**Kick-off: amphibious flying wing drone**

Our inspection crews lose whole days taking boats to moorings, outfalls and cable landings. They need a flying wing drone that flies to the site, settles on the sea, dives, inspects, surfaces and flies home. We will build and maintain it ourselves, 40 a year, for our own crews.

**What it must do**
- Take off and land on a small deck or on the sea, with no runway, catapult or net.
- Fly level for half an hour on one charge, at about 20 m/s. Time under water may come out of the same charge; tell us how much is left.
- Work in sea water down to 50 m. Under water it must move forward and back, turn, rise, sink and roll under control.
- Float up by itself if power fails.
- Stand unaided on a deck tilted by 10°, and survive a 3 g landing on a hard surface.

**Limits**
- Fit a van rack 2,250 × 900 × 450 mm, fully assembled.
- Weigh no more than 13 kg ready to go, so that two people can lift it over a rail.
- Charge in the field with hand tools, without opening any dry space.

**Equipment it carries, about 1 kg in all**
- Imaging sonar, 155 × 35 mm face, 41 mm deep, looking forward
- Camera, 32 mm diameter, and two lights, 26 mm, looking forward
- Positioning transceiver, 48 mm diameter, 157 mm long, and modem, 30 mm diameter, 101 mm long, heads in open water
- Velocity log, 66 mm diameter, 25 mm deep, looking down

**Cost and making**

This is a mid-priced working tool: crews will lose some, so expensive tooling and long hand work must earn their place. Our workshop and regular suppliers cover machining, sheet metal, welding, casting, plastics moulding and forming, printing, composites, rubber, foam, finishing and electronics assembly.

## Design

## What the sea and the air each ask

x runs along the span, y from back to belly, z from the feet to the nose.

- **Mass.** With a carbon-laminate airframe I budget 9.8 kg. In the materials below I estimate 12.0 kg with wiring and paint, and use that for loads: 118 N.
- **Depth.** 1,025 × 9.81 × 50 = 0.50 MPa.
- **Landing.** The design load is 177 N per fin, which is 3 g at 12.0 kg shared by two.
- **Energy.** Level flight is budgeted at 600 W, so half an hour takes 300 Wh.

## Choices that set the layout

| Question | Chosen | Set aside, and why |
|---|---|---|
| Vertical lift | Whole aircraft stands on its tail; two propellers lift and cruise | Two extra lift drives add about 0.9 kg and leave 0.1 kg for their booms. Tilting motors add two loaded joints in salt water |
| Wing under water | Floods; only two hulls stay dry | A dry wing displaces about 53 litres and needs some 42 kg of ballast |
| Dry space | Separate battery and control hulls | In one hull, a leak at the battery reaches the electronics, and the pack cannot come out alone |
| Airframe | Formed and sintered plastic, routed plate, bought carbon tubes | Laminate saves about 2 kg but needs moulds and hand hours; the estimate is under 13 kg without it |
| Supply | Twelve cells in series, 44 V | Six in series double the hover current, from 50 to 100 A |

## A wing that drains and carries

The section is 21% thick, to take the 90 mm control hull along the span; the 93.4 mm battery hull lies lengthwise in a nose pod. Span over the thrusters is 2,004 mm. Two skins meet on the chord plane over 1.5 mm ribs and spars.

A 25 × 23 mm carbon tube runs through the span. At 3 g, half the lift is 177 N at 0.40 m, or 71 N m. With a section modulus of 435 mm³ the tube alone sees 163 MPa, before the skins help. Ribs are bonded to it with flexible polyurethane, because plastic skins grow with heat and the tube hardly does.

Each elevon empties through twelve slots, 46 × 14 mm, just ahead of its trailing strip. Tip fairings have two drains and a vent.

The fins are the legs. They are 2 mm thick: at 1.5 mm a corner is estimated to buckle at 240 N, 113 short of what one fin takes if it lands alone at 3 g. Their flat feet reach 182 mm either side of the chord plane. With the centre of mass estimated at z 440, the aircraft topples at atan(182/440) = 22°.

## Getting 118 N off the deck

Each 480 mm propeller sits directly on an outrunner motor, on a 32 mm boom. Full thrust is 93 N a side: 186/118 = 1.6 times the weight. Hover needs an estimated 1.59 N m per motor against 1.6 lasting, and full thrust 2.5 against 2.7 peak. Both margins are under a tenth, on estimates: if measured torque is higher, a larger motor or a gearbox must go in. Across its pin holes the boom keeps 133 mm², which carries 93 N at 0.7 MPa. The 11 inch pitch gives 34 m/s at 7,200 rpm, enough for a 20 m/s cruise.

The speed controller hangs in the boom, its flange on an aluminium mount cooled by the slipstream. Nylon screws and a glass ply keep the mount's aluminium off the boom's carbon.

## Elevons in two fluids

Each elevon turns on one 2.5 mm stainless wire, pushed in from the tip. A submersible servo drives it by a 35 mm arm and a rod. At the worse end of the ±30° travel this gives about 1.2 N m held and 2.9 N m peak.

- Air, 20 m/s, full throw: 245 Pa × 0.094 m² × 0.129 m × 0.4 (assumed coefficient) = 1.2 N m, all that the servo can hold, so the coefficient must be measured.
- Water, 1 m/s, full throw: 2.5 N m, twice what the servo can hold. The controller must therefore reduce throw as speed rises, here to 14°: 2.5 × 14/30 = 1.2 N m.

## Four thrusters, no seals

The tip pair gives surge and yaw, the duct pair heave and roll. All are flooded motors on water-lubricated bushes, sharing base, nozzle and cone. Shaft output is 0.2 N m × 471 rad/s = 94 W, against 3 A × 44 V = 132 W supplied. An ideal duct turns that into at most 49 N. Propeller torque at 4,500 rpm is to be measured.

## Keeping two hulls dry

Both tubes have 1.2 mm walls. Hoop stress in the control hull is 0.50 × 45/1.2 = 19 MPa, so buckling governs, estimated at 80 m. Each cap has two O-rings squeezed 20%. Water pushes each control cap inward with 3.0 kN; two 8 mm square rails hold the caps apart, at 38 MPa across their 3 mm screw holes, and lead the tray's heat into them. With pinned ends a rail buckles at π² × 69,000 × 341/298² = 2,600 N, and carries 1,500. The battery caps bear on the tube ends by flanges.

Foam floats are arranged so that the flooded wing rests level, back up. Fins of 2 mm weigh 0.12 kg more in sea water than 1.5 mm ones, so two tail floats, 0.14 litres in all, lie close by in the bays inside the wing tips. About the centre of mass the extra weight pulls down with 0.120 × 322 = 39 kg mm and the tail floats lift with 0.124 × 312 = 39, so the wing stays level.

## Pieces at 40 a year

| Pieces | Material | Process and what it asks |
|---|---|---|
| Skins, elevon shells | ASA | Thermoformed, then routed; open shapes that leave the form |
| Ribs, spars | Phenolic laminate, 1.5 mm | Routed flat; half slots lock them together |
| Nose cap, hatches, frames, sockets, liners, cradles, thruster bodies | PA12 | Powder printed; no tooling, undercuts allowed |
| Fins | Aluminium 6061-T6, 2 mm | Laser cut, painted |
| Hull tubes, caps, motor mounts | Aluminium 6061-T6 | Turned; caps and mounts anodised; the tubes are shown bare and must be anodised too |
| Tray, nose bracket | Aluminium 5052-H32 | Laser cut |
| Stringers, trailing strips | ASA | Laser cut |
| Window | Polycarbonate | Cut flat, draped hot |
| Floats | Rigid PMI foam | Cut, pared at trim |
| Hinge wires, pushrods | Stainless 316 | Cut; rods threaded, wires bent |

Bought: motors, propellers, servos, speed controllers, carbon tubes, sensors, connectors, and the battery pack of 24 cells, 44 V and 9 Ah.

## Cables that can be drawn out

The motor, thruster and servo cables have round jackets and field-wired plugs, so they pull back through their grommets. Nylon conduits lead tip and servo cables through closed bays. The battery and supply leads meet in an inline pair under the right middle hatch, where the pack is charged.

## Building and opening it

1. Thread ribs and cradles on the tubes, add spars and floats, and bond the frame into the lower skin.
2. Fit sockets, duct liners, nose, sensors, air drives and duct thrusters.
3. Hinge the elevons; fit the tips, whose ribs trap the hinge wires.
4. Lay the motor, thruster and sensor cables, then bond on the upper skin with its frames.
5. Hang each servo under its cover and feed its cable in through the conduit. It later lifts out once the plug is taken off its cable, the rod is off and four cover screws are undone.
6. Test the hulls under vacuum, strap them in, close the hatches. Propellers go on last.

## Check against the brief

| Target | Verdict |
|---|---|
| Deck take-off and landing | To be tested; thrust is 1.6 times weight |
| Take-off from the sea | To be tested; the wing floats level, and only the elevons and the duct thrusters, 67 mm behind the centre of mass, can raise its nose. The moment needed must be worked out, and a thruster added if theirs falls short; the loads of landing there aren't shown and must be worked out too |
| Half an hour at 20 m/s | To be tested; 300 of 396 Wh |
| 50 m | To be tested; buckling estimated at 80 m |
| Control under water | To be tested; the duct pair also pitches the wing, and how the elevons hold that at low speed must be worked out |
| Floats up | To be tested; 11.9 litres lift 12.2 kg in sea water, only 0.2 to spare, so float must be added if the aircraft weighs more |
| 10° deck | Met, 22° at rest |
| 3 g landing | To be drop-tested before release; a fin corner is estimated to buckle at 240 × (2/1.5)³ = 569 N, against 177 with both fins down and 353 on one fin alone |
| Rack | Met, 2,004 × 807 × 389 mm with blades parked along the span |
| 13 kg | To be weighed; estimate 12.0 |
| Sensors | Met; sonar 155 × 35 × 41 ahead of its 3 mm rear flange, camera 32, lights 26, transceiver 48 × 157, modem 30 × 101, log 66 × 25 mm; heads reach 93 and 37 mm out of the back |
| Charging | Met; five hatch screws, no hull opened |
| Cost | Not costed; to be priced at 40 a year |

Still open:
- **Hover** takes 50 A at about 42 V under load, which is 2,110 W or 35 Wh a minute, with almost no torque in reserve: it needs an estimated 1.59 of the 1.6 N m, so motor temperature must be measured in hover. After half an hour's flight and one minute's hover, 61 Wh remain: about 12 minutes with two thrusters and the sensors on.
- **Full thrust** draws up to 112 A through an 80 A fuse and 85 A terminals, and 56/3 = 19 A through motor contacts rated 14 A. The controller must limit it to ten seconds, and larger parts must be fitted or thrust cut to their ratings.
- **Trim** is delicate: one millimetre between the centres of mass and buoyancy tilts the wing 11°. Trapped air upsets it too. Each aircraft must be trimmed in a tank.
- **Fresh water** lifts only 11.9 kg, so the aircraft would sink slowly. The crews must be asked whether their outfalls run fresh; if so, over 0.1 litre of float must be added.

design.py (build123d, millimetres) builds the pieces and their assembly, and ends with product, the parts list, where each made piece names the folder of its shop programs. Part 1 of 4:

FILE: design.py
"""Amphibious tail-sitting flying wing, standing on its fins: x along the span, z to the nose, its back toward -y."""
import math
from functools import cache

from build123d import *


BACK, BELLY = -1, 1
RIGHT, LEFT = 1, -1
SIDES = (RIGHT, LEFT)
GLUE = 0.12  # bond line
BUTT = 0.15  # the skins' edges stand back by this much
SEAM = 0.4  # gap round hatches and covers
REACH = 200  # length of a cut that goes right through

# Wing: straight taper, NACA 0021
TIP_X = 908
LE_ROOT, LE_TIP = 643, 338
TE_ROOT, TE_TIP = 51, 45
THICKNESS, CREST = 0.21, 0.3
TE_LAND = 1  # keeps the skins apart: the wing floods and drains along its trailing edge
SKIN = 1.0
LINING = SKIN + GLUE

# Nose pod. A row runs from the outline (x, z) over the shoulder (x, z) to the trailing edge (x); then crease and bluntness.
POD_HEIGHT = {BACK: 70, BELLY: 60}
POD_CHIN = {BACK: 0, BELLY: 7}
POD_FULLNESS = {BACK: -0.07, BELLY: 0.15}
POD_FROM, POD_FULL = 430, 610
POD_ROWS = [
    (0, 807, 0, 770, 0, 0, 1),
    (34, 807, 27, 770, 12, 0, 1),
    (64, 807, 50, 770, 23, 0, 1),
    (85, 802, 63, 768, 32, 0, 1),
    (98, 787, 70, 760, 40, 0, 1),
    (102, 762, 73, 742, 47, 0, 1),
    (107, 728, 75, 710, 54, 0.1, 1),
    (118, 690, 78, 664, 61, 0.3, 1),
    (138, 651, 83, 612, 69, 0.5, 1),
    (166, 615, 93, 562, 81, 0.55, 0.9),
    (196, 589, 113, 516, 102, 0.45, 0.7),
    (224, 573, 148, 474, 140, 0.25, 0.45),
    (250, 561, 197, 438, 193, 0.05, 0.2),
    (274, 551, 251, 411, 250, 0, 0.05),
]
BLEND_X = (300, 340)

# Nose cap, window and sensors
NOSE_SEAM = 764  # the cap is a sintered piece of its own
NOSE_WALL, NOSE_LIP = 1.8, 7
NOSE_VENT, NOSE_VENT_AT = (9, 3.5), (5, 781)  # a slot in each flank lets the air out; y, z
WINDOW_PLANE = Plane((0, -50, 791), x_dir=(1, 0, 0), z_dir=(0, -1, 1))
WINDOW_MIDDLE, WINDOW_SIDE, WINDOW_NECK, WINDOW_LEDGE, WINDOW_GAP = (21, 24), (17, 22), 30, 2.5, 0.45
CAMERA_D, CAMERA_Y, LIGHT_D, LIGHT_X, LIGHT_Y, OPTICS_L = 32, -45, 26, 38, -47, 21
OPTICS_SCREWS = 18
BRACKET_T, BRACKET_SCREW = 2, (61, -38)
SONAR_W, SONAR_H, SONAR_R, SONAR_Y, SONAR_L = 155, 35, 12, 11, 41
SONAR_EARS, SONAR_EAR_T = [(50, -23.5), (-50, -23.5), (0, 23.5)], 3  # on its rear face

# Hatches
HULL_Z = 446
HATCHES, HATCH_HALF, HATCH_R = ("nose", "middle", "rear"), 80, 4
NOSE_HATCH_FROM, REAR_HATCH = 529, (284, 361)
MID_HATCH_X, MID_HATCH_HALF, MID_TAB_X, MID_TAB_HALF = 230, 58, (88, 192), 81
NOSE_SCREWS = [(s * 73, z) for z in (743, 537) for s in SIDES]
MID_SCREWS = [(0, HULL_Z + s * 51) for s in SIDES] + [(s * x, HULL_Z + dz) for s in SIDES for x, dz in ((128, 74), (222, 0), (128, -74))]
REAR_SCREWS = [(s * 73, z) for z in (353, 292) for s in SIDES]
HATCH_SCREWS = NOSE_SCREWS + MID_SCREWS + REAR_SCREWS
FRAME_DEPTH, FRAME_LAP, FRAME_LEDGE, NOSE_LEDGE, COAMING = 3.2, 7, 3, 4.5, 12
FRAME_SPLIT_X, FRAME_SPLIT_Z = 14, 560
FITTING_X, FITTING_Z = 271, 400

# Frame inside the wing
PLATE = 1.5
BAY = (91, 818)
TIP_RIB_W, TIP_WEB, TIP_PEG_D, TIP_PEG_Z = 13, 2, 18, 118
RIB_X = {"Inner": BAY[0] - PLATE / 2, "Root": 300, "Servo": 474, "Middle": 650, "Outer": BAY[1] + PLATE / 2, "End": TIP_X - TIP_RIB_W - 1 - PLATE / 2}
RIB_RIM, RIB_END_Z, RIB_TAIL_Z = 8, 204, 72
MAIN_SPAR_CHORD, REAR_SPAR_Z, SPAR_OVERRUN = 0.19, 211, 8
TUBE_D, TUBE_WALL, TUBE_Z, TUBE_HALF = 25, 1, 270, TIP_X - TIP_WEB - 1.5
FRONT_TUBE_D, FRONT_TUBE, FRONT_TUBE_HALF = 20, (18, 503), RIB_X["Root"] + 5  # y, z; leads the weight of hulls and nose to the root ribs
KEEL_END_Z, KEEL_GATE = 734, (-19, 529, 40, 42)  # y, z and size of the opening for the battery's plug and the nose cables
STRINGER_T, STRINGER_W = 5, 5
TIP_SCREWS = [(TIP_X - 7, z) for z in (248, 195, 142, 96)]
GROMMET_HOLE, BIG_GROMMET_HOLE = 8, 13
CONDUIT_D, CONDUIT_FROM, SERVO_CONDUIT_TO, CONDUIT_RIBS = 7, RIB_X["Root"] + 3, 410, ("Servo", "Middle", "Outer")
DOWEL_D, DOWEL_HOLE = 3.5, 3.8  # on the feet of the stands, and in the lower skin
TIP_CABLE, DUCT_CABLE, SERVO_CABLE, MOTOR_CABLE = (0, 248), (26, 373), (0, 314), (6, 470)  # y, z in the ribs

# Elevons and their linkage
ELEVON_SEAM = 181.5
BELLY_GAP = 8  # lets the elevon's lower edge swing in
HINGE_Y, HINGE_Z, HINGE_D = -20, 177, 2.5
HINGE_L, HINGE_BEND, HINGE_LEG, HINGE_POINT = 814, 4, 10, 0.8
HINGE_LEG_X = RIB_X["End"] + HINGE_BEND  # the bend stops on the end rib
GUIDE_D, GUIDE_L, GUIDE_SPIGOT = 7.6, 5, 4.6
ELEVON_X, ELEVON_THROW = (BAY[0] + 1, BAY[1] - 1), 30
SHELL = 1.0
CURL_Z, CURL_END_Y = {BACK: HINGE_Z, BELLY: 173}, 22  # each shell curls inward along its front edge
ELEVON_RIB_X = {"Inner": ELEVON_X[0] + 1, "Root": 304, "Middle": 654, "Outer": ELEVON_X[1] - 1}
STRIP_T, STRIP_W, ELEVON_EDGE = 2, 4, 3.8  # the strip closes the trailing edge
DRAIN, DRAINS, DRAIN_PITCH, DRAIN_RISE = (46, 14), 12, 60, 13  # slots in the lower shell, ahead of the strip, empty the elevon at lift-off
TORQUE_D, TORQUE_Z, TONGUES = 12, 148, ("Root", "Servo", "Middle")
ROD_X, ROD_D = 446, 3
HORN_Z, HORN_FOOT_Y, HORN_PIN_Y = 165, -28, -60
SERVO_Y, SERVO_Z, ARM_R, ARM_X, ARM_T = -26, 324, 35, 456, 4
SERVO_CASE, SERVO_OFFSET, SERVO_HOLES, SERVO_TAB = (40, 20), 10, (48, 10), 2.5  # standard-size servo
BALL_D, BALL_W, LINK_L, LINK_THREAD = 7, 6, 20, 9
ROD_SPAN = math.hypot(SERVO_Z - HORN_Z, SERVO_Y - ARM_R - HORN_PIN_Y)
COVER, COVER_Z, COVER_SLOT = (84, 57), 329.5, (10, 50)
COVER_FRAME_DEPTH, SERVO_FLANGE, SERVO_CHEEK = 6, 5, 2
COVER_SCREWS = [(ARM_X + a * (COVER[0] / 2 - 4), COVER_Z + b * (COVER[1] / 2 - 4)) for a in SIDES for b in SIDES]

# Air drives
BOOM_X, BOOM_D, BOOM_WALL, BOOM_Z = 453, 32, 1.5, (452, 594)
SOCKET_D, SOCKET_TOP, SOCKET_NOTCH = 35.4, 527, (54, 46)  # the socket is a sintered piece of its own
SOCKET_LAP, SOCKET_WALL, SOCKET_SCREW_Y = 12, 1.3, 26
MOUNT_Z, SLEEVE_D, MOUNT_D, MOUNT_CUP, MOUNT_PINS = 555, 38.2, 78, (593, 602), (565, 582)
MOUNT_FLOOR = 3
AIR_ESC_D, AIR_ESC_L, AIR_ESC_WELL, AIR_ESC_FLANGE, AIR_ESC_SCREWS = 24, 80, 20, 3, 50
MOTOR_PLATE_T, PLATE_CIRCLE, MOTOR_CIRCLE = 4, 70, 32
MOTOR_Z = MOUNT_CUP[1] + MOTOR_PLATE_T
MOTOR_D, MOTOR_H = 80, 32
PROP_HUB_D, PROP_HUB_T, PROP_SCREWS, PROP_PILOT = 30, 5, 20, 6
PROP_BLADE = [(11, 19, 4, 3.4, 0), (22, 20, 10, 3.6, 0.2), (40, 30, 17, 3.6, 0.9), (68, 42, 19, 3.6, 1.7), (105, 42, 19, 3.2, 1.7), (150, 34, 16.5, 2.6, 1.4), (200, 23, 12.5, 1.8, 0.9), (230, 14, 11, 1.2, 0.5), (240, 7, 10.5, 0.8, 0.2)]  # radius, chord, angle, thickness, camber

# Fins and tip fairings
FIN_T, FIN_HALF, FIN_APEX, FIN_NOSE_R, FIN_FOOT_R = 2, 203, 356, 18, 12
FIN_CABLE_HOLE = GROMMET_HOLE + 5  # the cable bears on the nylon tip rib, clear of the fin's edge
FAIRING_X = TIP_X + FIN_T
FAIRING_ROWS = [(FAIRING_X, 338, 31), (924, 337, 30.5), (940, 332, 29.5), (960, 321, 27.5), (978, 302, 24), (989, 279, 18.5), (994, 259, 12), (996, 243, 6)]  # x, nose z, half thickness
FAIRING_WALL = 1.4
FAIRING_SCREWS = [(0, 316), (-18, 292), (18, 292)]  # y, z
FAIRING_DRAIN, FAIRING_DRAIN_AT = (18, 8), (916, 19)  # the fairing floods and drains by two slots in its rear wall; x, y
FAIRING_VENT_D, FAIRING_VENT_AT = 5, (922, 331)  # lets the air out, on the belly side of its nose; x, z

# Thrusters; their own z points to the inlet, from the seam between base and nozzle
TIP_THRUSTER = (959, 0, 221)
DUCT_THRUSTER = (361, -1, 373)
DUCT_D, DUCT_BELLY_D = 73, 87
NOZZLE_D, NOZZLE_BORE, NOZZLE_L, RING_L = 78, 72, 27, 7
LUG_R, LUG_D, LUG_BLEND = 39.5, 6.4, 6
HUB_D, HUB_Z, HUB_FLOOR, CONE_TIP, TAIL_Z = 33, (6, 18), 10, 36, (-19.5, -50)
SHAFT_D, BUSH_D, BUSH_FLANGE, TUBE_END, STATOR_BORE = 4, 5.5, 0.75, -11, 8
ROTOR_D, ROTOR_Z, IMPELLER_SCREWS, CONE_SCREWS, LEAD_R = 28, (-15, 4), 16, 23, 7.5
COLLAR_Z, COLLAR_D, COLLAR_L = 11, 10, 5
IMPELLER_PITCH = 58
TIP_BLADE = [(12, 19, 2.4), (20, 24, 2), (28, 28, 1.6), (36, 27, 1.3)]  # radius, chord, thickness
DUCT_BLADE = [(15, 9, 1.9), (22, 9, 1.6), (29, 9, 1.4), (36, 7, 1.2)]

# Acoustic and navigation units
USBL_X, MODEM_X, ACOUSTIC_Z, ACOUSTIC_FOOT_Y = -207, 181, 320, 14
USBL_D, USBL_SHOULDER_Y, USBL_HEAD_D, USBL_TOP_Y = 48, -105, 41, -143
USBL_SEAM_Y, USBL_LAMP_Y = -92, -98
MODEM_D, MODEM_SHOULDER_Y, MODEM_HEAD_D, MODEM_TOP_Y = 30, -74, 19, -87
STAND_WALL, STAND_GRIP, STAND_EAR = 2, 24, 6
DVL_D, DVL_H, DVL_Y, DVL_Z, DVL_SCREWS = 66, 25, 27, 324, 50
GNSS_D, GNSS_X, GNSS_Y, GNSS_Z, GNSS_SCREWS = 46, -49, -24, 323, 56  # under the rear hatch
DOWELS = {x: [(x + s * (d / 2 + STAND_WALL), ACOUSTIC_Z) for s in SIDES] for x, d in ((USBL_X, USBL_D), (MODEM_X, MODEM_D))} | {GNSS_X: [(GNSS_X, GNSS_Z + s * GNSS_SCREWS / 2) for s in SIDES]}

# Hulls
HULL_D, HULL_BORE = 90, 87.6
BATTERY_D, BATTERY_BORE, BATTERY_MOUTH = 93.4, 91, 92.4  # the mouth is wider than the O-rings, which pass its screw holes untouched
MOUTH_D, MOUTH_L, MOUTH_DEPTH, LEAD_IN = 95, 11, 7, 2.5
CAP_PLAY, CAP_FLOOR = 0.2, 4
CORD, GLAND, GROOVE_W, GROOVE_PITCH = 2.5, 2, 3.3, 5  # for O-rings 82 x 2.5 and 86 x 2.5, squeezed by 20%
CONTROL_HALF, CONTROL_OVERHANG = 160, 2
CONTROL_CAP = dict(bore=HULL_BORE, recess=77, skirt=79, flange=0, screw=3.5, floor=7, groove=9, length=27)
RIGHT_CAP = CONTROL_CAP | dict(screw=0)  # the rails hold it; the tube is screwed to the left cap alone, so that no seal crosses a hole
BATTERY_CAP = dict(bore=BATTERY_BORE, recess=83, skirt=84, flange=2.5, screw=7, floor=10, groove=12.5, length=23)
CAP_SCREW_ANGLES = (45, 135, 225, 315)
PORT_R = 27
PORTS = {"spare": 22.5, "nose": 67.5, "servo": 112.5, "acoustic": 157.5, "tip": 202.5, "duct": 247.5, "service": 292.5, "motor": 337.5}  # from the nose over the back
PORT_THREAD, MOTOR_THREAD, BATTERY_THREAD = 10, 12, 16
PORT_HEAD, PORT_TAIL, PORT_NUT = 10, 11, 3
RAIL, RAIL_AT, RAIL_SCREW = 8, 35.25, 22
FLOOR_X = CONTROL_HALF - CONTROL_CAP["floor"]
RAIL_HALF = FLOOR_X - CAP_FLOOR
TRAY, TRAY_T = (204, 80), 1.5
TRAY_SCREWS = [(x, s * RAIL_AT) for x in (-68, 0, 68) for s in SIDES]
BOARD_T, BOARD_CORNER = 1.6, 2
CONTROL_BOARD, CONTROL_POST, CONTROL_HOLES = (200, 68), 8, [(a * 83, b * 29) for a in SIDES for b in SIDES] + [(12, 29), (12, -29)]
POWER_BOARD, POWER_POST, POWER_HOLES = (200, 60), 12, [(a * 33, b * 25) for a in SIDES for b in SIDES]
BOARD_SUPPORT_D, BOARD_SUPPORTS = 7, [(s * 93, -26.5) for s in SIDES]
CONTROL_BOARD_Y = -RAIL / 2 - CONTROL_POST
POWER_BOARD_Y = -RAIL / 2 - TRAY_T + POWER_POST
ESC, ESC_AT = (58, 27, 8.5), (69, 16.5)
ESC_PINS = [(0, 8, 1.4), (0, 2, 1.4), (-5, -0.5, 1), (5, -0.5, 1)]  # x, y, hole: plus, minus and two signals
AIR_PADS = [(65, -24.5, 3), (75, -24.5, 3), (82, -24.5, 1)]  # x, y, hole: plus, minus and throttle of an air drive
TERMINAL, TERMINAL_H, TERMINAL_HOLE, TERMINAL_AT = 9, 7, 4.4, (93, 7)
COMPUTER, COMPUTER_AT = (65, 30), (-44, 16)
AUTOPILOT, AUTOPILOT_AT = (42, 28), (-55, -17)
LEAK_PROBE = (12, 8, 3)  # against the left cap's floor, on the belly side of its skirt, where water gathers when the aircraft swims
BATTERY_Y, BATTERY_Z, BATTERY_PORT = 2, (540, 748), 22
BATTERY_PLUG, LEAD_HOLDER_X = (163, -13, 522), 233  # the inline pair lies free under the right middle hatch
CELL_D, CELL_L, PACK_LINKS = 21.6, 70.2, 1.8  # size 21700; a plane of links with its insulation
PACK_D, PACK_L, PACK_STUDS, PACK_SENSOR = 90, 2 * CELL_L + 3 * PACK_LINKS, (-9, 15), (0, -30)
PACK_PAD, PACK_GAP = 3, 2  # soft foam, squeezed by a third
PACK_Z = BATTERY_Z[1] - BATTERY_CAP["length"] - PACK_GAP - PACK_L
CRADLE_W, CRADLE_PEG, STRAP_T, STRAP_EAR = 10, 6, 3, 6
KEEL_IN, KEEL_OUT = BAY[0] - PLATE - GLUE, BAY[0] + GLUE
STRAP_PAD, STRAP_PAD_T, STRAP_RISE = (14, 9), 3, 2.4  # rubber, squeezed by 20% when the ears seat
CONTROL_EARS, BATTERY_EARS = (51, -40), (56, 0)  # from the hull's axis: across, and toward the belly
CONTROL_CRADLE_X, BATTERY_CRADLE_Z = KEEL_OUT + CRADLE_W / 2, (560, 725)
CONTROL_PEG, BATTERY_PEG_Y, LOG_CABLE = (18, 397), (9, 24), (43, 487)
STOP_PLAY, STOP_T, STOP_W, STOP_RISE, STOP_LEAD_IN, STOP_WEB = 0.8, 4, 12, 5, 2, 3  # a lip at each end of the control hull

# Floats, cut from rigid closed-cell PMI sheet that bears 2 MPa
# They lie toward the back and balance fore and aft, so that the flooded wing rests level, back up; the last millimetres are pared off in a tank.
FLOAT_T, CHEEK_T = 25, 15
FLOAT_Y = {"Root float": -12.5, "Cheek float": -32.5, "Side float": -30, "Tail float": 0, "Boom float": -17, "Bay float": -8, "Wing float": -22, "Outer float": -17}
ROOT_FLOAT = [(KEEL_OUT, 553), (214, 553), (160, 592), (122, 640), (99, 696), (KEEL_OUT, 696)]
CHEEK_FLOAT = [(KEEL_OUT, 553), (170, 553), (138, 588), (108, 636), (99, 660), (KEEL_OUT, 660)]
SIDE_FLOAT, BOOM_FLOAT_X, BAY_FLOAT_X = (257, 414, 484), 405, (502, 645)
WING_FLOAT_X, OUTER_FLOAT_X, WING_FLOAT_Z = (510, 645), (655, 812), 285
COLLAR_FLOAT, COLLAR_FLOATS = (146, 64), 6
TAIL_FLOAT = [(BAY[1] + PLATE + GLUE, 93), (886, 93), (886, 164), (BAY[1] + PLATE + GLUE, 164)]

# Holes
CLEAR = {2.2: 2.5, 2.9: 3.2, 3: 3.4, 4: 4.5}
PILOT = {2.2: 1.7, 2.9: 2.3}


# ---------------------------------------------------------------- the wing's surface

def leading(x):
    return LE_ROOT + (LE_TIP - LE_ROOT) * abs(x) / TIP_X


def trailing(x):
    return TE_ROOT + (TE_TIP - TE_ROOT) * abs(x) / TIP_X


def chord_point(x, share):
    return leading(x) - share * (leading(x) - trailing(x))


def crown(x, z, side=BACK):
    """Height over the chord plane behind the crest; ahead of it, the level to which the flank climbs."""
    x = abs(x) if abs(x) > 90 else 45 + x * x / 180
    chord = leading(x) - trailing(x)
    u = max((leading(x) - z) / chord, CREST)
    height = 5 * THICKNESS * chord * (0.2969 * u ** 0.5 - 0.126 * u - 0.3516 * u ** 2 + 0.2843 * u ** 3 - 0.1015 * u ** 4)
    height += TE_LAND * ((u - CREST) / (1 - CREST)) ** 2
    pod = ease((z - POD_FROM) / (POD_FULL - POD_FROM)) * ease((BLEND_X[0] - x) / 200)
    return height + pod * (POD_HEIGHT[side] - height) - POD_CHIN[side] * max((z - POD_FULL) / (NOSE_SEAM - POD_FULL), 0) ** 2


def ease(t):
    t = min(max(t, 0), 1)
    return t * t * (3 - 2 * t)


def flank(u, crease=0, power=0.5):
    """Share of the crown's height, from the outline (u = 0) to the shoulder (u = 1)."""
    corner = [math.log(1 + math.exp(v / 0.06)) for v in (1 - u, 1)]
    return max(1 - (1 - crease) * max(1 - u, 0) ** 2.33 - crease * corner[0] / corner[1], 0) ** power if u else 0


def height(x, z):
    """Half the thickness of the plain wing."""
    return crown(x, z) * flank((leading(x) - z) / (leading(x) - chord_point(x, CREST)))


def row_points(row, side):
    x0, z0, x1, z1, x2, crease, blunt = row
    plan = [(x0 + (x1 - x0) * u, z0 + (z1 - z0) * u, u) for u in (0, 0.012, 0.05, 0.12, 0.22, 0.35, 0.5, 0.66, 0.83, 1)]
    width, run, count = math.hypot(x1 - x0, z1 - z0), z1 - trailing(x2), 10
    start = 0.16 * width * count / run
    for t in (k / count for k in range(1, count + 1)):
        aft = run * (start * t + (1 - start) * t * t * (0.25 + 1.75 * t - t * t))
        plan.append((x2 + (x1 - x2) * math.exp(-aft / 32) * (1 - t), z1 - aft, 1 + aft / width))
    return [Vector(x, side * crown(x, z, side) * flank(u, crease, 0.5 + blunt * POD_FULLNESS[side]), z) for x, z, u in plan]


def plain_row(x):
    return x, leading(x), x, chord_point(x, CREST), x, 0, 0


def flipped(points):
    return [Vector(-p.X, p.Y, p.Z) for p in points]


def sunk(before, here, after, side, depth, in_plane=False):
    """The row of points here, moved depth under the surface."""
    out = []
    for j, p in enumerate(here):
        across = (after[j] - p).normalized() + (p - before[j]).normalized()
        steps = [b - a for a, b in zip(here[j - 1:j + 1], here[j:j + 2])] if j else [Vector(0, side, 0)]
        normal = across.cross(sum((s / s.length ** 2 for s in steps), Vector())).normalized() * side
        q = p - (Vector(0, normal.Y, normal.Z) / (1 - normal.X ** 2) if in_plane else normal) * depth
        out.append(Vector(q.X, side * max(side * q.Y, 0.2) if j else 0, q.Z if j < len(here) - 1 else p.Z))
    return out


def aerofoil(x, side, depth):
    here, after = (row_points(plain_row(v), side) for v in (x, x + 1))
    return sunk([p * 2 - q for p, q in zip(here, after)], here, after, side, depth, in_plane=True)


@cache
def centre_rows(side, depth):
    rows = [row_points(r, side) for r in (*POD_ROWS, plain_row(BLEND_X[0]))]
    rows = [sunk(*three, side, depth) for three in zip([flipped(rows[1]), *rows], rows, rows[1:])]
    rows += [aerofoil(x, side, depth) for x in BLEND_X]
    return [flipped(r) for r in rows[:0:-1]] + rows


def curve(points):
    ends = [Vector(0, points[1].Y, 0), points[-1] * 1.5 - points[-2] * 2 + points[-3] * 0.5]
    return Edge.make_spline(points, ends, parameters=list(range(len(points))), scale=False)


def section(one, other):
    """A closed section between two rows of points."""
    nose = [Edge.make_line(other[0], one[0])] if (one[0] - other[0]).length > 0.5 else []
    other = other if nose else [one[0], *other[1:]]
    return Wire([curve(one), Edge.make_line(one[-1], other[-1]), curve(other), *nose])


@cache
def centre_body(depth):
    """All of the centre wing and pod that lies deeper than depth."""
    return Solid.make_loft([section(a, b) for a, b in zip(centre_rows(BACK, depth), centre_rows(BELLY, depth))])


@cache
def centre_layer(side, outer, inner):
    return Solid.make_loft([section(a, b) for a, b in zip(centre_rows(side, outer), centre_rows(side, inner))])


def wing_section(x, depth):
    return section(aerofoil(x, BACK, depth), aerofoil(x, BELLY, depth))


def wing_body(x0, x1, depth):
    return Solid.make_loft([wing_section(x, depth) for x in (x0, x1)], ruled=True)


def wing_layer(side, outer, inner):
    return Solid.make_loft([section(aerofoil(x, side, outer), aerofoil(x, side, inner)) for x in (BLEND_X[1], TIP_X)], ruled=True)


def spliced(centre, outer):
    """One solid from the centre and an outer panel on each side."""
    faces = [f for part in (centre, outer, outer.mirror(Plane.YZ)) for f in part.faces()]
    return Solid(Shell([f for f in faces if any(abs(abs(v.X) - BLEND_X[1]) > 0.01 or v.X * f.vertices()[0].X < 0 for v in f.vertices())])).fix()


@cache
def seat(x, z, side=BACK):
    """The plane that touches the outside of the skin over (x, z)."""
    skin = centre_layer(side, 0, SKIN) if abs(x) < BLEND_X[1] else wing_layer(side, 0, SKIN)
    point, normal = skin.find_intersection_points(Axis((abs(x), side * REACH, z), (0, -side, 0)))[0]
    return Plane((x, point.Y, z), z_dir=(math.copysign(1, x) * normal.X, normal.Y, normal.Z))


def block(x0, x1, y0, y1, z0, z1):
    return Solid.make_box(x1 - x0, y1 - y0, z1 - z0, Plane((x0, y0, z0)))


def rod(plane, d, start, end):
    """A cylinder along the plane's normal."""
    return Solid.make_cylinder(d / 2, abs(end - start), plane.offset(min(start, end)))


def along_x(y, z):
    return Plane((0, y, z), x_dir=(0, 1, 0), z_dir=(1, 0, 0))


def along_y(x, z):
    return Plane((x, 0, z), x_dir=(1, 0, 0), z_dir=(0, 1, 0))


def along_z(x, y):
    return Plane((x, y, 0))


def half_section(*points):
    """The sketch, in (radius, z), of a piece that is revolved about z."""
    with BuildSketch(Plane.XZ) as sketch:
        Polygon(*points, align=None)
    return sketch.sketch


def left_hand(piece):
    with BuildPart() as left:
        add(piece)
        mirror(about=Plane.YZ, mode=Mode.REPLACE)
    return left.part


ON_BASE = (Align.CENTER, Align.CENTER, Align.MIN)


# ---------------------------------------------------------------- skins, hatches and nose

def hatch_plan(which, grow=0.0):
    with BuildSketch() as plan:
        if which == "middle":
            with Locations((0, HULL_Z)):
                Rectangle(2 * (MID_HATCH_X + grow), 2 * (MID_HATCH_HALF + grow))
                with GridLocations(sum(MID_TAB_X), 0, 2, 1):
                    Rectangle(MID_TAB_X[1] - MID_TAB_X[0] + 2 * grow, 2 * (MID_TAB_HALF + grow))
            fillet(plan.vertices(), HATCH_R)
        else:
            z0, z1 = REAR_HATCH if which == "rear" else (NOSE_HATCH_FROM, NOSE_SEAM + 20)
            with Locations((0, (z0 + z1) / 2)):
                RectangleRounded(2 * (HATCH_HALF + grow), z1 - z0 + 2 * grow, HATCH_R)
    return plan.sketch


def cover_plan(grow=0.0, side=RIGHT):
    with BuildSketch() as plan:
        with Locations((side * ARM_X, COVER_Z)):
            RectangleRounded(COVER[0] + 2 * grow, COVER[1] + 2 * grow, 1.6)
    return plan.sketch


def socket_plan(grow=0.0, side=RIGHT):
    sweep_angle = math.degrees(math.atan2(LE_TIP - LE_ROOT, TIP_X))
    with BuildSketch() as plan:
        with Locations((side * BOOM_X, leading(BOOM_X))):
            RectangleRounded(SOCKET_NOTCH[0] + 2 * grow, SOCKET_NOTCH[1] + 2 * grow, 14 + grow, rotation=side * sweep_angle)
    return plan.sketch


def skin_openings(side):
    with BuildSketch() as plan:
        for s in SIDES:
            add(socket_plan(side=s))
            with Locations((s * sum(BAY) / 2, ELEVON_SEAM + BELLY_GAP * (side == BELLY) - 75)):
                RectangleRounded(BAY[1] - BAY[0], 150, 3.1)
            with Locations((s * DUCT_THRUSTER[0], DUCT_THRUSTER[2])):
                Circle(DUCT_D / 2 + 0.5 if side == BACK else DUCT_BELLY_D / 2 + 1.4)
        if side == BACK:
            add([hatch_plan(which) for which in HATCHES] + [cover_plan(side=s) for s in SIDES])
            holes = [(USBL_X, ACOUSTIC_Z, USBL_D + 1.5), (MODEM_X, ACOUSTIC_Z, MODEM_D + 1.5), *((s * FITTING_X, FITTING_Z, 6.4) for s in SIDES)]
        else:  # log, tip screws, dowels and vents
            holes = [(0, DVL_Z, DVL_D + 4.4), *((s * x, z, 3.8) for x, z in TIP_SCREWS for s in SIDES), *((*p, DOWEL_HOLE) for pair in DOWELS.values() for p in pair)]
            holes += [(s * x, z, 10) for x, z in ((20, 745), (50, 745), (270, 500), (500, 365), (680, 320), (850, 300)) for s in SIDES]
        for x, z, d in holes:
            with Locations((x, z)):
                Circle(d / 2)
    return plan.sketch


def skin(side):
    with BuildPart() as part:
        add(spliced(centre_layer(side, 0, SKIN), wing_layer(side, 0, SKIN)))
        add(block(BUTT - TIP_X, TIP_X - BUTT, *sorted((side * BUTT, side * REACH)), 0, NOSE_SEAM - BUTT), mode=Mode.INTERSECT)
        extrude(Plane.XZ * skin_openings(side), REACH, both=True, mode=Mode.SUBTRACT)
    return part.part


def make_upper_skin():
    return skin(BACK)


def make_lower_skin():
    return skin(BELLY)


def hatch(which, screws, ribs, from_x=-REACH):
    """ribs: x0, x1, z0, z1 of the stiffeners under it"""
    with BuildPart() as stiffeners:
        add([block(x0 - 0.75, x1 + 0.75, -REACH, 0, z0 - 0.75, z1 + 0.75) for x0, x1, z0, z1 in ribs])
        add(centre_layer(BACK, SKIN / 2, FRAME_DEPTH + 1), mode=Mode.INTERSECT)
    with BuildPart() as part:
        with BuildSketch(Plane.XZ):
            add(hatch_plan(which, -SEAM))
            with Locations((from_x, NOSE_SEAM - SEAM)):
                Rectangle(TIP_X, NOSE_SEAM, align=(Align.MIN, Align.MAX), mode=Mode.INTERSECT)
        extrude(amount=REACH)
        add(centre_layer(BACK, 0, SKIN), mode=Mode.INTERSECT)
        add([rod(seat(x, z), CLEAR[4], -3, 3) for x, z in screws if x > from_x - 1], mode=Mode.SUBTRACT)
        add(stiffeners.part)
    return part.part


def make_nose_hatch():
    return hatch("nose", NOSE_SCREWS, [(-64, 64, z, z) for z in range(556, NOSE_SEAM, 60)] + [(x, x, 546, 746) for x in (-35, 35)])


def make_rear_hatch():
    return hatch("rear", REAR_SCREWS, [(-64, 64, z, z) for z in (292, 353)] + [(x, x, 292, 353) for x in (-20, 20)])


@cache
def make_right_middle_hatch():
    z0, z1 = HULL_Z - 42, HULL_Z + 42
    return hatch("middle", MID_SCREWS, [(4, 212, z, z) for z in (z0, z1)] + [(x, x, z0, z1) for x in (4, 66, 212)] + [(128, 128, z0 - 23, z1 + 23)], SEAM / 2)


def make_left_middle_hatch():
    return left_hand(make_right_middle_hatch())


FRAME_ZONES = {  # x0, x1, z0, z1
    "Right nose rail": (0, REACH, FRAME_SPLIT_Z + SEAM, NOSE_SEAM - NOSE_LIP - 1),
    "Left nose rail": (-REACH, 0, FRAME_SPLIT_Z + SEAM, NOSE_SEAM - NOSE_LIP - 1),
    "Right deck frame": (FRAME_SPLIT_X + SEAM, BLEND_X[0], 0, FRAME_SPLIT_Z),
    "Left deck frame": (-BLEND_X[0], FRAME_SPLIT_X, 0, FRAME_SPLIT_Z),
}


def frame_of(x, z):
    return next(name for name, (x0, x1, z0, z1) in FRAME_ZONES.items() if x0 < x < x1 and z0 < z < z1)


def hatch_frame(name, ledge=FRAME_LEDGE):
    """The recessed flange under the hatches: a lap on the skin, a coaming, and a boss for each insert"""
    x0, x1, z0, z1 = FRAME_ZONES[name]
    screws = [p for p in HATCH_SCREWS if frame_of(*p) == name]
    with BuildPart() as under_lap:
        add(centre_body(FRAME_DEPTH))
        extrude([(Plane.XZ * hatch_plan(which)).face() for which in HATCHES], REACH, both=True, mode=Mode.SUBTRACT)
    with BuildPart() as part:
        with BuildSketch(Plane.XZ):
            add([hatch_plan(which, FRAME_LAP) for which in HATCHES])
            add([hatch_plan(which, -ledge) for which in HATCHES], mode=Mode.SUBTRACT)
            for x, z in screws:
                with Locations((x, z)):
                    RectangleRounded(13, 13 if x else 10.4, 2)
            with Locations((x0, z0)):
                Rectangle(x1 - x0, z1 - z0, align=Align.MIN, mode=Mode.INTERSECT)
        extrude(amount=REACH)
        add(centre_layer(BACK, LINING, COAMING), mode=Mode.INTERSECT)
        add(under_lap.part, mode=Mode.SUBTRACT)
        add([rod(seat(*p), 5, 0, -COAMING - 2) for p in screws], mode=Mode.SUBTRACT)
    return part.part


@cache
def make_right_nose_rail():
    return hatch_frame("Right nose rail", NOSE_LEDGE)


def make_left_nose_rail():
    return left_hand(make_right_nose_rail())


def make_right_deck_frame():
    return hatch_frame("Right deck frame")


def make_left_deck_frame():
    return hatch_frame("Left deck frame")


def window_plan(grow=0.0):
    with BuildSketch() as plan:
        SlotOverall(2 * (WINDOW_MIDDLE[1] + grow), 2 * (WINDOW_MIDDLE[0] + grow), rotation=90)
        with Locations((LIGHT_X, 1), (-LIGHT_X, 1)):
            SlotOverall(2 * (WINDOW_SIDE[1] + grow), 2 * (WINDOW_SIDE[0] + grow), rotation=90)
        Rectangle(2 * LIGHT_X, WINDOW_NECK + 2 * grow)
        fillet([v for v in plan.vertices() if abs(abs(v.Y) - WINDOW_NECK / 2 - grow) < 0.01], 4 - grow)
    return plan.sketch


def window_prism(grow):
    return Solid.extrude(WINDOW_PLANE.offset(-14) * window_plan(grow).face(), WINDOW_PLANE.z_dir * 40)


def make_window():
    pane = window_prism(-WINDOW_GAP) & centre_layer(BACK, 0, SKIN)
    with BuildPart() as part:
        thicken(pane.faces().sort_by(SortBy.AREA)[-2:].sort_by(Axis(WINDOW_PLANE.location))[-1], -SKIN)
    return part.part


NOSE_BOSSES = [(s * BRACKET_SCREW[0], BRACKET_SCREW[1]) for s in SIDES] + [(x, SONAR_Y + y) for x, y in SONAR_EARS]


def make_nose_cap():
    def ahead(depth, z0, z1=NOSE_SEAM + 60):
        return centre_body(depth) & block(-REACH, REACH, -REACH, REACH, z0, z1)

    with BuildPart() as room:
        add(ahead(NOSE_WALL + 0.4, NOSE_SEAM - NOSE_LIP - 1))
        add([rod(along_z(*p), 8, NOSE_SEAM, NOSE_SEAM + 60) for p in NOSE_BOSSES], mode=Mode.SUBTRACT)
    with BuildPart() as part:
        add(ahead(0, NOSE_SEAM))
        add(ahead(LINING, NOSE_SEAM - NOSE_LIP, NOSE_SEAM))  # lip under the skins
        add(room.part, mode=Mode.SUBTRACT)
        add(window_prism(-WINDOW_LEDGE), mode=Mode.SUBTRACT)
        add(window_prism(0) - centre_body(LINING), mode=Mode.SUBTRACT)
        with BuildSketch(Plane.XY.offset(NOSE_SEAM + 28)):
            with Locations((0, SONAR_Y)):
                RectangleRounded(SONAR_W + 1, SONAR_H + 1, SONAR_R + 0.5)
        extrude(amount=30, mode=Mode.SUBTRACT)
        add([rod(along_z(*p), 4, NOSE_SEAM, NOSE_SEAM + 8) for p in NOSE_BOSSES], mode=Mode.SUBTRACT)
        with BuildSketch(along_x(*NOSE_VENT_AT)):
            SlotOverall(*NOSE_VENT, rotation=90)
        extrude(amount=REACH, both=True, mode=Mode.SUBTRACT)
    return part.part


OPTICS_HOLES = [(x, y + s * OPTICS_SCREWS / 2) for x, y in ((0, CAMERA_Y), (LIGHT_X, LIGHT_Y), (-LIGHT_X, LIGHT_Y)) for s in SIDES]


def make_nose_bracket():
    with BuildPart() as part:
        with BuildSketch():
            with Locations((0, CAMERA_Y - 1)):
                RectangleRounded(2 * BRACKET_SCREW[0] + 12, 30, 6)
            with Locations(*OPTICS_HOLES, *((s * BRACKET_SCREW[0], BRACKET_SCREW[1]) for s in SIDES)):
                Circle(CLEAR[3] / 2, mode=Mode.SUBTRACT)
            with Locations((0, CAMERA_Y)):
                Circle(5, mode=Mode.SUBTRACT)
                with GridLocations(LIGHT_X, 0, 2, 1):
                    Circle(9, mode=Mode.SUBTRACT)
        extrude(amount=BRACKET_T)
    return part.part


# ---------------------------------------------------------------- ribs and spars

def main_spar_z(x):
    return chord_point(x, MAIN_SPAR_CHORD)


SPAR_SWEEP = math.atan2(main_spar_z(0) - main_spar_z(TIP_X), TIP_X)
REAR_SPAR_RIBS = list(RIB_X.values())[:-1]
MAIN_SPAR_RIBS = REAR_SPAR_RIBS[1:]


def rib_window(x, z0, z1):
    with BuildSketch() as window:
        h0, h1 = ((height(x, z) if z < HULL_Z or x > BAY[0] else seat(x, z, BELLY).origin.Y - 4) - LINING - RIB_RIM for z in (z0, z1))
        Polygon((-h0, z0), (h0, z0), (h1, z1), (-h1, z1), align=None)
        fillet(window.vertices(), 6)
    return window.sketch


def rib(name, windows, holes=()):
    x, tongue = RIB_X[name] + PLATE / 2, name in TONGUES
    with BuildPart() as part:
        with BuildSketch(Plane.YZ):
            if name == "Inner":
                stations = [RIB_TAIL_Z + (KEEL_END_Z - RIB_TAIL_Z) * k / 30 for k in range(31)]
                with BuildLine():
                    sides = [Spline([(p.origin.Y - LINING / p.z_dir.Y, p.origin.Z) for p in (seat(x, z, s) for z in stations)]) for s in (BACK, BELLY)]
                    Line(sides[0] @ 0, sides[1] @ 0)
                    Line(sides[0] @ 1, sides[1] @ 1)
                make_face()
                for z0, z1, depth in ((REAR_HATCH[0], REAR_HATCH[1], 5), (HULL_Z - MID_TAB_HALF, HULL_Z + MID_TAB_HALF, COAMING + 1.5)):  # clears the hatch frame
                    z0, z1 = z0 - FRAME_LAP - 2, z1 + FRAME_LAP + 2
                    Polygon((-REACH, z0), *((seat(x, z).origin.Y + depth, z) for z in (z0, z1)), (-REACH, z1), align=None, mode=Mode.SUBTRACT)
                with Locations((-REACH / 2, HULL_Z)):
                    SlotCenterToCenter(REACH, HULL_D + 2, mode=Mode.SUBTRACT)
                with Locations(KEEL_GATE[:2]):
                    RectangleRounded(*KEEL_GATE[2:], 10, mode=Mode.SUBTRACT)
            else:
                add(Plane.YZ.offset(x).to_local_coords(Face(wing_section(x, LINING))))
                Rectangle(REACH, 2 * (RIB_END_Z if tongue else RIB_TAIL_Z), mode=Mode.SUBTRACT)
                with Locations((0, leading(x))):
                    RectangleRounded(STRINGER_T + 0.4, 2 * STRINGER_W + 7, 1, mode=Mode.SUBTRACT)
            if RIB_X[name] in MAIN_SPAR_RIBS:
                with Locations((REACH / 2 - 1.2, main_spar_z(RIB_X[name]))):
                    SlotOverall(REACH, PLATE + 0.7, mode=Mode.SUBTRACT)
            if tongue:
                Polygon((HINGE_Y - 4, HINGE_Z), (HINGE_Y + 4, HINGE_Z), (HINGE_Y + 10, RIB_END_Z), (HINGE_Y - 7, RIB_END_Z), align=None)
                with Locations((HINGE_Y, HINGE_Z)):
                    Circle(4)
            if RIB_X[name] in REAR_SPAR_RIBS:
                with Locations((REACH / 2 - 1, REAR_SPAR_Z)):
                    SlotOverall(REACH, PLATE + 0.2, mode=Mode.SUBTRACT)
            for at, d in (((0, TUBE_Z), TUBE_D + 0.2), ((HINGE_Y, HINGE_Z), HINGE_D + 0.1), *holes):
                with Locations(at):
                    Circle(d / 2, mode=Mode.SUBTRACT)
            add([rib_window(x, *span) for span in windows], mode=Mode.SUBTRACT)
            if name == "Servo":
                with Locations((0, leading(x))):  # ends behind the boom socket
                    Rectangle(REACH, SOCKET_NOTCH[1] + 2 * SOCKET_LAP + 8, mode=Mode.SUBTRACT)
                with Locations((-height(x, SERVO_Z), SERVO_Z)):  # room for the servo and its cable
                    RectangleRounded(140, 30, 6, mode=Mode.SUBTRACT)
                with Locations((-height(x, COVER_Z), COVER_Z)):  # clears the cover frame
                    RectangleRounded(2 * COVER_FRAME_DEPTH + 8, COVER[1] + 2 * FRAME_LAP + 2, 1, mode=Mode.SUBTRACT)
        extrude(amount=PLATE / 2, both=True)
    return part.part


def make_inner_rib():
    """The keel: it runs from the tail to the nose on both tubes, and the cradles are pegged into it."""
    pegs = [(p, CRADLE_PEG + 0.2) for p in (CONTROL_PEG, *((y, z) for y in BATTERY_PEG_Y for z in BATTERY_CRADLE_Z))]
    return rib("Inner", [(125, 165), (220, 250), (300, 345), (580, 630), (648, 690)], [(FRONT_TUBE, FRONT_TUBE_D + 0.2), (LOG_CABLE, 14), *pegs])


def make_root_rib():
    holes = [(TIP_CABLE, GROMMET_HOLE), (SERVO_CABLE, GROMMET_HOLE), (DUCT_CABLE, GROMMET_HOLE), (MOTOR_CABLE, BIG_GROMMET_HOLE), (FRONT_TUBE, FRONT_TUBE_D + 0.2)]
    return rib("Root", [(219, 238), (326, 361), (385, 439)], holes)


def make_servo_rib():
    return rib("Servo", [(219, 238), (371, 393), (410, 436)], [(TIP_CABLE, CONDUIT_D + 0.2)])


def make_middle_rib():
    return rib("Middle", [(219, 238), (291, 344), (362, 402)], [(TIP_CABLE, CONDUIT_D + 0.2)])


def make_outer_rib():
    return rib("Outer", [(125, 166), (219, 238), (315, 346)], [(TIP_CABLE, CONDUIT_D + 0.2)])


def make_end_rib():
    """Closes the wing; its slot takes the peg that keeps the wing tip from turning on the spar tube."""
    with BuildPart() as part:
        add(rib("End", [(140, 166), (190, 236), (292, 316)], [(TIP_CABLE, GROMMET_HOLE)]))
        with BuildSketch(along_x(0, TIP_PEG_Z)):
            SlotCenterToCenter(1, TIP_PEG_D + 0.3, rotation=90)
        extrude(amount=PLATE, both=True, mode=Mode.SUBTRACT)
    return part.part


def spar(line, ribs, sweep_angle, slot):
    """A web along z = line(x), with a half slot for each rib and holes through which the bays drain."""
    first, last = ribs[0] - SPAR_OVERRUN, ribs[-1] + SPAR_OVERRUN
    stretch = 1 / math.cos(sweep_angle)
    with BuildPart() as part:
        with BuildSketch():
            stations = [first + (last - first) * k / 8 for k in range(9)]
            edge = [(x * stretch, min(seat(x, line(x) + s * PLATE / 2, BELLY).origin.Y for s in SIDES) - LINING) for x in stations]
            with BuildLine():
                sides = [Spline([(u, s * h) for u, h in edge]) for s in SIDES]
                Line(sides[0] @ 0, sides[1] @ 0)
                Line(sides[0] @ 1, sides[1] @ 1)
            make_face()
            with Locations([(x * stretch, 1.2 - REACH / 2) for x in ribs]):
                SlotOverall(REACH, slot, rotation=90, mode=Mode.SUBTRACT)
            if sweep_angle:
                with Locations([(BOOM_X * stretch, s * SOCKET_SCREW_Y) for s in SIDES]):
                    Circle(CLEAR[3] / 2, mode=Mode.SUBTRACT)
            for a, b in zip(ribs, ribs[1:]):
                for x in (a + (b - a) * k / 6 for k in (1, 3, 5)):
                    if not sweep_angle or abs(x - BOOM_X) > 40:
                        with Locations((x * stretch, 0)):
                            RectangleRounded((b - a) / 3 - 14, 2 * (height(x, line(x)) - RIB_RIM - 3), 14, mode=Mode.SUBTRACT)
        extrude(amount=PLATE / 2, both=True)
    return part.part


def make_main_spar():
    return spar(main_spar_z, MAIN_SPAR_RIBS, SPAR_SWEEP, PLATE + 0.7)


def make_rear_spar():
    return spar(lambda x: REAR_SPAR_Z, REAR_SPAR_RIBS, 0, PLATE + 0.2)


def edge_stringer(x0, x1):
    """Backs the seam of the two skins along the leading edge."""
    with BuildPart() as part:
        with BuildSketch():
            with BuildLine():
                ends = []
                for depth in (SKIN + 0.4, SKIN + 0.4 + STRINGER_W):
                    points = [(row[0].X, row[0].Z) for row in centre_rows(BACK, depth) if row[0].X > HATCH_HALF + 8]
                    tip = aerofoil(TIP_X - TIP_RIB_W - 1, BACK, depth)[0]
                    Spline(points)
                    Line(points[-1], (tip.X, tip.Z))
                    ends.append((points[0], (tip.X, tip.Z)))
                for a, b in zip(*ends):
                    Line(a, b)
            make_face()
            with Locations((x0, 0)):
                Rectangle(x1 - x0, NOSE_SEAM - NOSE_LIP - 15, align=Align.MIN, mode=Mode.INTERSECT)
        extrude(amount=STRINGER_T / 2, both=True)
    return part.part


def make_inner_stringer():
    return edge_stringer(0, BOOM_X - SOCKET_NOTCH[0] / 2 - SOCKET_LAP - 2)


def make_outer_stringer():
    return edge_stringer(BOOM_X + SOCKET_NOTCH[0] / 2 + SOCKET_LAP, TIP_X)


def tube(outside, bore, length):
    with BuildPart() as part:
        Cylinder(outside / 2, length, align=ON_BASE)
        Hole(bore / 2)
    return part.part


def make_spar_tube():
    return tube(TUBE_D, TUBE_D - 2 * TUBE_WALL, 2 * TUBE_HALF)


def make_front_tube():
    return tube(FRONT_TUBE_D, FRONT_TUBE_D - 2 * TUBE_WALL, 2 * FRONT_TUBE_HALF)


def make_tip_conduit():
    """Leads a cable from grommet to grommet through the closed bays."""
    return tube(CONDUIT_D, CONDUIT_D - 1, RIB_X["End"] - 3 - CONDUIT_FROM)


def make_servo_conduit():
    return tube(CONDUIT_D, CONDUIT_D - 1, SERVO_CONDUIT_TO - CONDUIT_FROM)


def make_hinge_wire():
    """One for each elevon, pointed; its leg is a handle, and lies captive between end rib and tip rib."""
    with BuildPart() as part:
        with BuildLine(Plane.XZ):
            FilletPolyline((0, HINGE_L), (0, 0), (HINGE_BEND + HINGE_LEG, 0), radius=HINGE_BEND)
        with BuildSketch(Plane.XY.offset(HINGE_L)):
            Circle(HINGE_D / 2)
        sweep()
        chamfer(part.faces().filter_by(GeomType.PLANE).edges(), HINGE_POINT)
    return part.part


def make_hinge_guide():
    """The elevon's bearing, with a funnel that finds the wire's point."""
    bore, r, spigot = HINGE_D / 2 + 0.1, GUIDE_D / 2, GUIDE_SPIGOT / 2
    with BuildPart() as part:
        revolve(half_section((bore, -PLATE), (spigot, -PLATE), (spigot, 0), (r, 0), (r, GUIDE_L), (r - 0.8, GUIDE_L), (bore, 2)), Axis.Z)
    return part.part

@cache
def make_right_tip_rib():
    with BuildPart() as pocket:
        extrude(Face(wing_section(TIP_X, LINING + 1.3)), TIP_RIB_W + 1, dir=(-1, 0, 0))
        add(block(0, TIP_X - TIP_WEB, -REACH, REACH, RIB_TAIL_Z + 2, LE_ROOT), mode=Mode.INTERSECT)
        add(rod(along_x(0, TUBE_Z), TUBE_D + 4, 0, TIP_X), mode=Mode.SUBTRACT)
        add(rod(along_x(HINGE_Y, HINGE_Z), 2 * HINGE_BEND + 3, HINGE_LEG_X + HINGE_D / 2 + 0.3, TIP_X), mode=Mode.SUBTRACT)  # stop for the hinge wire
        add([rod(seat(x, z, BELLY), 8.5, 0, -9) for x, z in TIP_SCREWS], mode=Mode.SUBTRACT)
        add([block(0, TIP_X, -REACH, REACH, z - 1.5, z + 1.5) for z in (TIP_PEG_Z, TUBE_Z)], mode=Mode.SUBTRACT)
    with BuildPart() as part:
        extrude(Face(wing_section(TIP_X, LINING)), TIP_RIB_W, dir=(-1, 0, 0))
        split(bisect_by=Plane.XY.offset(RIB_TAIL_Z))
        add(pocket.part, mode=Mode.SUBTRACT)
        r, end = TIP_PEG_D / 2, RIB_X["End"] - 4
        revolve(along_x(0, TIP_PEG_Z) * half_section((0, end), (r - 1, end), (r, end + 2), (r, TIP_X), (0, TIP_X)), Axis((0, 0, TIP_PEG_Z), (1, 0, 0)))
        add([rod(along_x(0, TIP_PEG_Z), TIP_PEG_D - 7, 0, TIP_X), rod(along_x(0, TUBE_Z), TUBE_D + 0.3, 0, TIP_X - TIP_WEB)], mode=Mode.SUBTRACT)
        add(Solid.make_cone(TUBE_D / 2 + 0.8, TUBE_D / 2, 0.8, along_x(0, TUBE_Z).offset(TIP_X - TIP_RIB_W)), mode=Mode.SUBTRACT)
        add(block(TUBE_HALF - 2, TIP_X - TIP_WEB, -7, 7, TUBE_Z - 16, TUBE_Z + 16), mode=Mode.SUBTRACT)  # the spar tube floods and drains here
        add([rod(seat(x, z, BELLY), 4, 0, -10) for x, z in TIP_SCREWS], mode=Mode.SUBTRACT)
        with BuildSketch(Plane.YZ.offset(TIP_X)):
            with Locations(FAIRING_SCREWS):
                Circle(CLEAR[4] / 2)
            for at, d in ((TIP_CABLE, GROMMET_HOLE), ((0, 212), 34), ((0, 170), 26)):
                with Locations(at):
                    Circle(d / 2)
        extrude(amount=-TIP_WEB, mode=Mode.SUBTRACT)
    return part.part


def make_left_tip_rib():
    return left_hand(make_right_tip_rib())


def foam_slab(outline, thickness):
    with BuildPart() as part:
        with BuildSketch() as plan:
            Polygon(*outline, align=None)
            fillet(plan.vertices(), 3)
        extrude(amount=thickness / 2, both=True)
    return part.part


def make_root_float():
    return foam_slab(ROOT_FLOAT, FLOAT_T)


def make_cheek_float():
    return foam_slab(CHEEK_FLOAT, CHEEK_T)


def make_tail_float():
    """Lies between outer rib and end rib, close to the fin that it helps to carry."""
    return foam_slab(TAIL_FLOAT, CHEEK_T)


def float_ahead_of_spar(span, setback):
    rear = [(x, main_spar_z(x) + PLATE / 2 + GLUE) for x in span]
    return foam_slab(rear + [(x, leading(x) - setback) for x in span[::-1]], FLOAT_T)


def make_bay_float():
    return float_ahead_of_spar(BAY_FLOAT_X, 20)


def make_boom_float():
    return float_ahead_of_spar((FRONT_TUBE_HALF, BOOM_FLOAT_X), 32)


def make_side_float():
    """Notched for the end of the main spar."""
    (x0, z0, z1), x1 = SIDE_FLOAT, RIB_X["Root"] - PLATE / 2 - GLUE
    notch, z = RIB_X["Root"] - SPAR_OVERRUN - 2, main_spar_z(RIB_X["Root"])
    return foam_slab([(x0, z0), (x1, z0), (x1, z - 3), (notch, z - 3), (notch, z + 6), (x1, z + 6), (x1, z1), (x0, z1)], FLOAT_T)


def float_behind_spar(span):
    return foam_slab([(x, WING_FLOAT_Z) for x in span] + [(x, main_spar_z(x) - PLATE / 2 - GLUE) for x in span[::-1]], FLOAT_T)


def make_wing_float():
    return float_behind_spar(WING_FLOAT_X)


def make_outer_float():
    return float_behind_spar(OUTER_FLOAT_X)


def make_collar_float():
    """Sits on the back of the battery hull, and leaves its belly bare to shed heat."""
    with BuildPart() as part:
        with BuildSketch():
            RectangleRounded(*COLLAR_FLOAT, 6, align=(Align.CENTER, Align.MAX))
            Circle(BATTERY_D / 2 + GLUE, mode=Mode.SUBTRACT)
        extrude(amount=FLOAT_T / 2, both=True)
    return part.part


# ---------------------------------------------------------------- wing tips

def make_fin():
    with BuildPart() as part:
        with BuildSketch() as plan:
            Polygon((-FIN_HALF, 0), (FIN_HALF, 0), (0, FIN_APEX), align=None)
            fillet(plan.vertices().group_by(Axis.Y)[0], FIN_FOOT_R)
            fillet(plan.vertices().sort_by(Axis.Y)[-1], FIN_NOSE_R)
            with Locations(FAIRING_SCREWS):
                Circle(CLEAR[4] / 2, mode=Mode.SUBTRACT)
            with Locations(TIP_CABLE):
                Circle(FIN_CABLE_HOLE / 2, mode=Mode.SUBTRACT)
        extrude(amount=FIN_T / 2, both=True)
    return part.part


def fairing_body(wall):
    sections, crest = [], chord_point(TIP_X, CREST)
    for x, nose, half in FAIRING_ROWS[:-2] if wall else FAIRING_ROWS:
        x, nose, half = x - wall, nose - wall, half - wall
        length = max(nose - crest, 0.6 * (nose - TIP_THRUSTER[2]))
        side = [(half * flank(u), nose - u * length) for u in (0.04, 0.16, 0.38, 0.68, 1)] + [(0.97 * half, TIP_THRUSTER[2])]
        points = [(x, -y, z) for y, z in side[::-1]] + [(x, 0, nose)] + [(x, y, z) for y, z in side]
        sections.append(Wire([Edge.make_spline(points, parameters=list(range(len(points)))), Edge.make_line(points[-1], points[0])]))
    return Solid.make_loft(sections)


def inlet_plan(grow):
    """The fairing's cut-out ahead of the thruster."""
    x, _, z = TIP_THRUSTER
    with BuildSketch(Plane.XZ) as plan:
        with Locations((x, z + RING_L + grow)):
            Rectangle(REACH, REACH, align=(Align.CENTER, Align.MAX))
        with Locations((x - 2, z)):
            RectangleRounded(65 + 2 * grow, 58 + 2 * grow, 13 + grow)
        with Locations((x, z + HUB_Z[1] + 1)):
            Circle(HUB_D / 2 + 2.5 + grow)
            RectangleRounded(13 + 2 * grow, 66 + 2 * grow, 5 + grow)
    return plan.sketch


@cache
def make_right_tip_fairing():
    x, _, z = TIP_THRUSTER
    lugs = [along_z(x + s * LUG_R, 0) for s in SIDES]
    with BuildPart() as room:
        add(fairing_body(FAIRING_WALL))
        extrude(inlet_plan(FAIRING_WALL), REACH, both=True, mode=Mode.SUBTRACT)
        add([block(0, FAIRING_X + 9, y - 4.5 - 15 * (y < 0), y + 4.5 + 15 * (y > 0), v - 4.5, v + 4.5 + 25 * (y == 0)) for y, v in FAIRING_SCREWS], mode=Mode.SUBTRACT)
        add(block(0, x, -4, 4, z, z + RING_L + 14), mode=Mode.SUBTRACT)
    with BuildPart() as part:
        add(fairing_body(0))
        extrude(inlet_plan(0), REACH, both=True, mode=Mode.SUBTRACT)
        add(room.part, mode=Mode.SUBTRACT)
        for rise, inward, width in ((0, 2, LUG_D + 0.6), (12, 2, LUG_D + 0.6), (30, 9, 3)):  # the outer lug runs out into the rim
            with BuildSketch(lugs[0].offset(z + RING_L + rise)):
                with Locations((-inward, 0)):
                    SlotOverall(width + 4, width)
        loft(ruled=True)
        add([rod(lug, PILOT[2.9], z, z + RING_L + 12) for lug in lugs], mode=Mode.SUBTRACT)
        add([rod(along_x(*at), 5, 0, FAIRING_X + 10) for at in FAIRING_SCREWS], mode=Mode.SUBTRACT)
        add(rod(along_x(*TIP_CABLE), GROMMET_HOLE, 0, x), mode=Mode.SUBTRACT)
        with BuildSketch(Plane.XY.offset(z + RING_L)):
            with Locations([(FAIRING_DRAIN_AT[0], s * FAIRING_DRAIN_AT[1]) for s in SIDES]):
                SlotOverall(*FAIRING_DRAIN, rotation=90)
        extrude(amount=FAIRING_WALL, mode=Mode.SUBTRACT)
        add(rod(along_y(*FAIRING_VENT_AT), FAIRING_VENT_D, 0, REACH), mode=Mode.SUBTRACT)
    return part.part


def make_left_tip_fairing():
    return left_hand(make_right_tip_fairing())


# ---------------------------------------------------------------- elevons and linkage

def elevon_points(x, side, depth):
    y, z = -side * HINGE_Y, CURL_Z[side]
    radius = height(x, z) + HINGE_Y - depth - 0.15
    points = [Vector(x, side * (ELEVON_EDGE / 2 - depth), trailing(x))]
    points += [Vector(x, side * (height(x, v) - depth), v) for v in (trailing(x) + (z - 1.2 - trailing(x)) * k / 4 for k in range(1, 5))]
    inner = radius - max(0, SHELL - depth)
    last = math.asin(math.sqrt(inner**2 - (CURL_END_Y + HINGE_Y) ** 2) / radius)
    return points + [Vector(x, y + side * radius * math.cos(a), z + radius * math.sin(a)) for a in (last / 2, last)]


def elevon_side(x, side, depth):
    """The aerofoil from the trailing edge forward, and the curl; as two edges. It runs straight from root to tip."""
    share = (x - ELEVON_X[0]) / (ELEVON_X[1] - ELEVON_X[0])
    points = [a + (b - a) * share for a, b in zip(*(elevon_points(end, side, depth) for end in ELEVON_X))]
    return [Edge.make_spline(points[:-2]), Edge.make_three_point_arc(*points[-3:])]


def between(one, other):
    return Wire([*one, Edge.make_line(one[1] @ 1, other[1] @ 1), *other[::-1], Edge.make_line(other[0] @ 0, one[0] @ 0)])


def elevon_core(x):
    return between(*(elevon_side(x, side, SHELL + GLUE) for side in (BACK, BELLY)))


def shell_openings(side):
    with BuildSketch() as plan:
        with Locations((ROD_X, HORN_Z)):
            Circle(9.8 if side == BACK else 4.5)
        if side == BACK:
            with Locations([(RIB_X[name], HINGE_Z + 6.5) for name in TONGUES]):
                SlotOverall(14, 3.6, rotation=90)
        else:
            stations = [sum(ELEVON_X) / 2 + (k - (DRAINS - 1) / 2) * DRAIN_PITCH for k in range(DRAINS)]
            with Locations([(x, trailing(x) + DRAIN_RISE) for x in stations]):
                SlotOverall(*DRAIN)
    return plan.sketch


@cache
def elevon_shell(side):
    with BuildPart() as part:
        add(Solid.make_loft([between(elevon_side(x, side, 0), elevon_side(x, side, SHELL)) for x in ELEVON_X], ruled=True))
        extrude(Plane.XZ * shell_openings(side), REACH, both=True, mode=Mode.SUBTRACT)
        add(block(0, TIP_X, -STRIP_T / 2 - GLUE, STRIP_T / 2 + GLUE, 0, RIB_TAIL_Z), mode=Mode.SUBTRACT)
    return part.part


def make_right_upper_elevon_shell():
    return elevon_shell(BACK)


def make_right_lower_elevon_shell():
    return elevon_shell(BELLY)


def make_left_upper_elevon_shell():
    return left_hand(elevon_shell(BACK))


def make_left_lower_elevon_shell():
    return left_hand(elevon_shell(BELLY))


ELEVON_HOLES = [((HINGE_Y, HINGE_Z), GUIDE_SPIGOT + 0.1), ((0, TORQUE_Z), TORQUE_D + 0.2), ((0, 121), 22), ((0, 95), 13), ((7, 166), 16)]
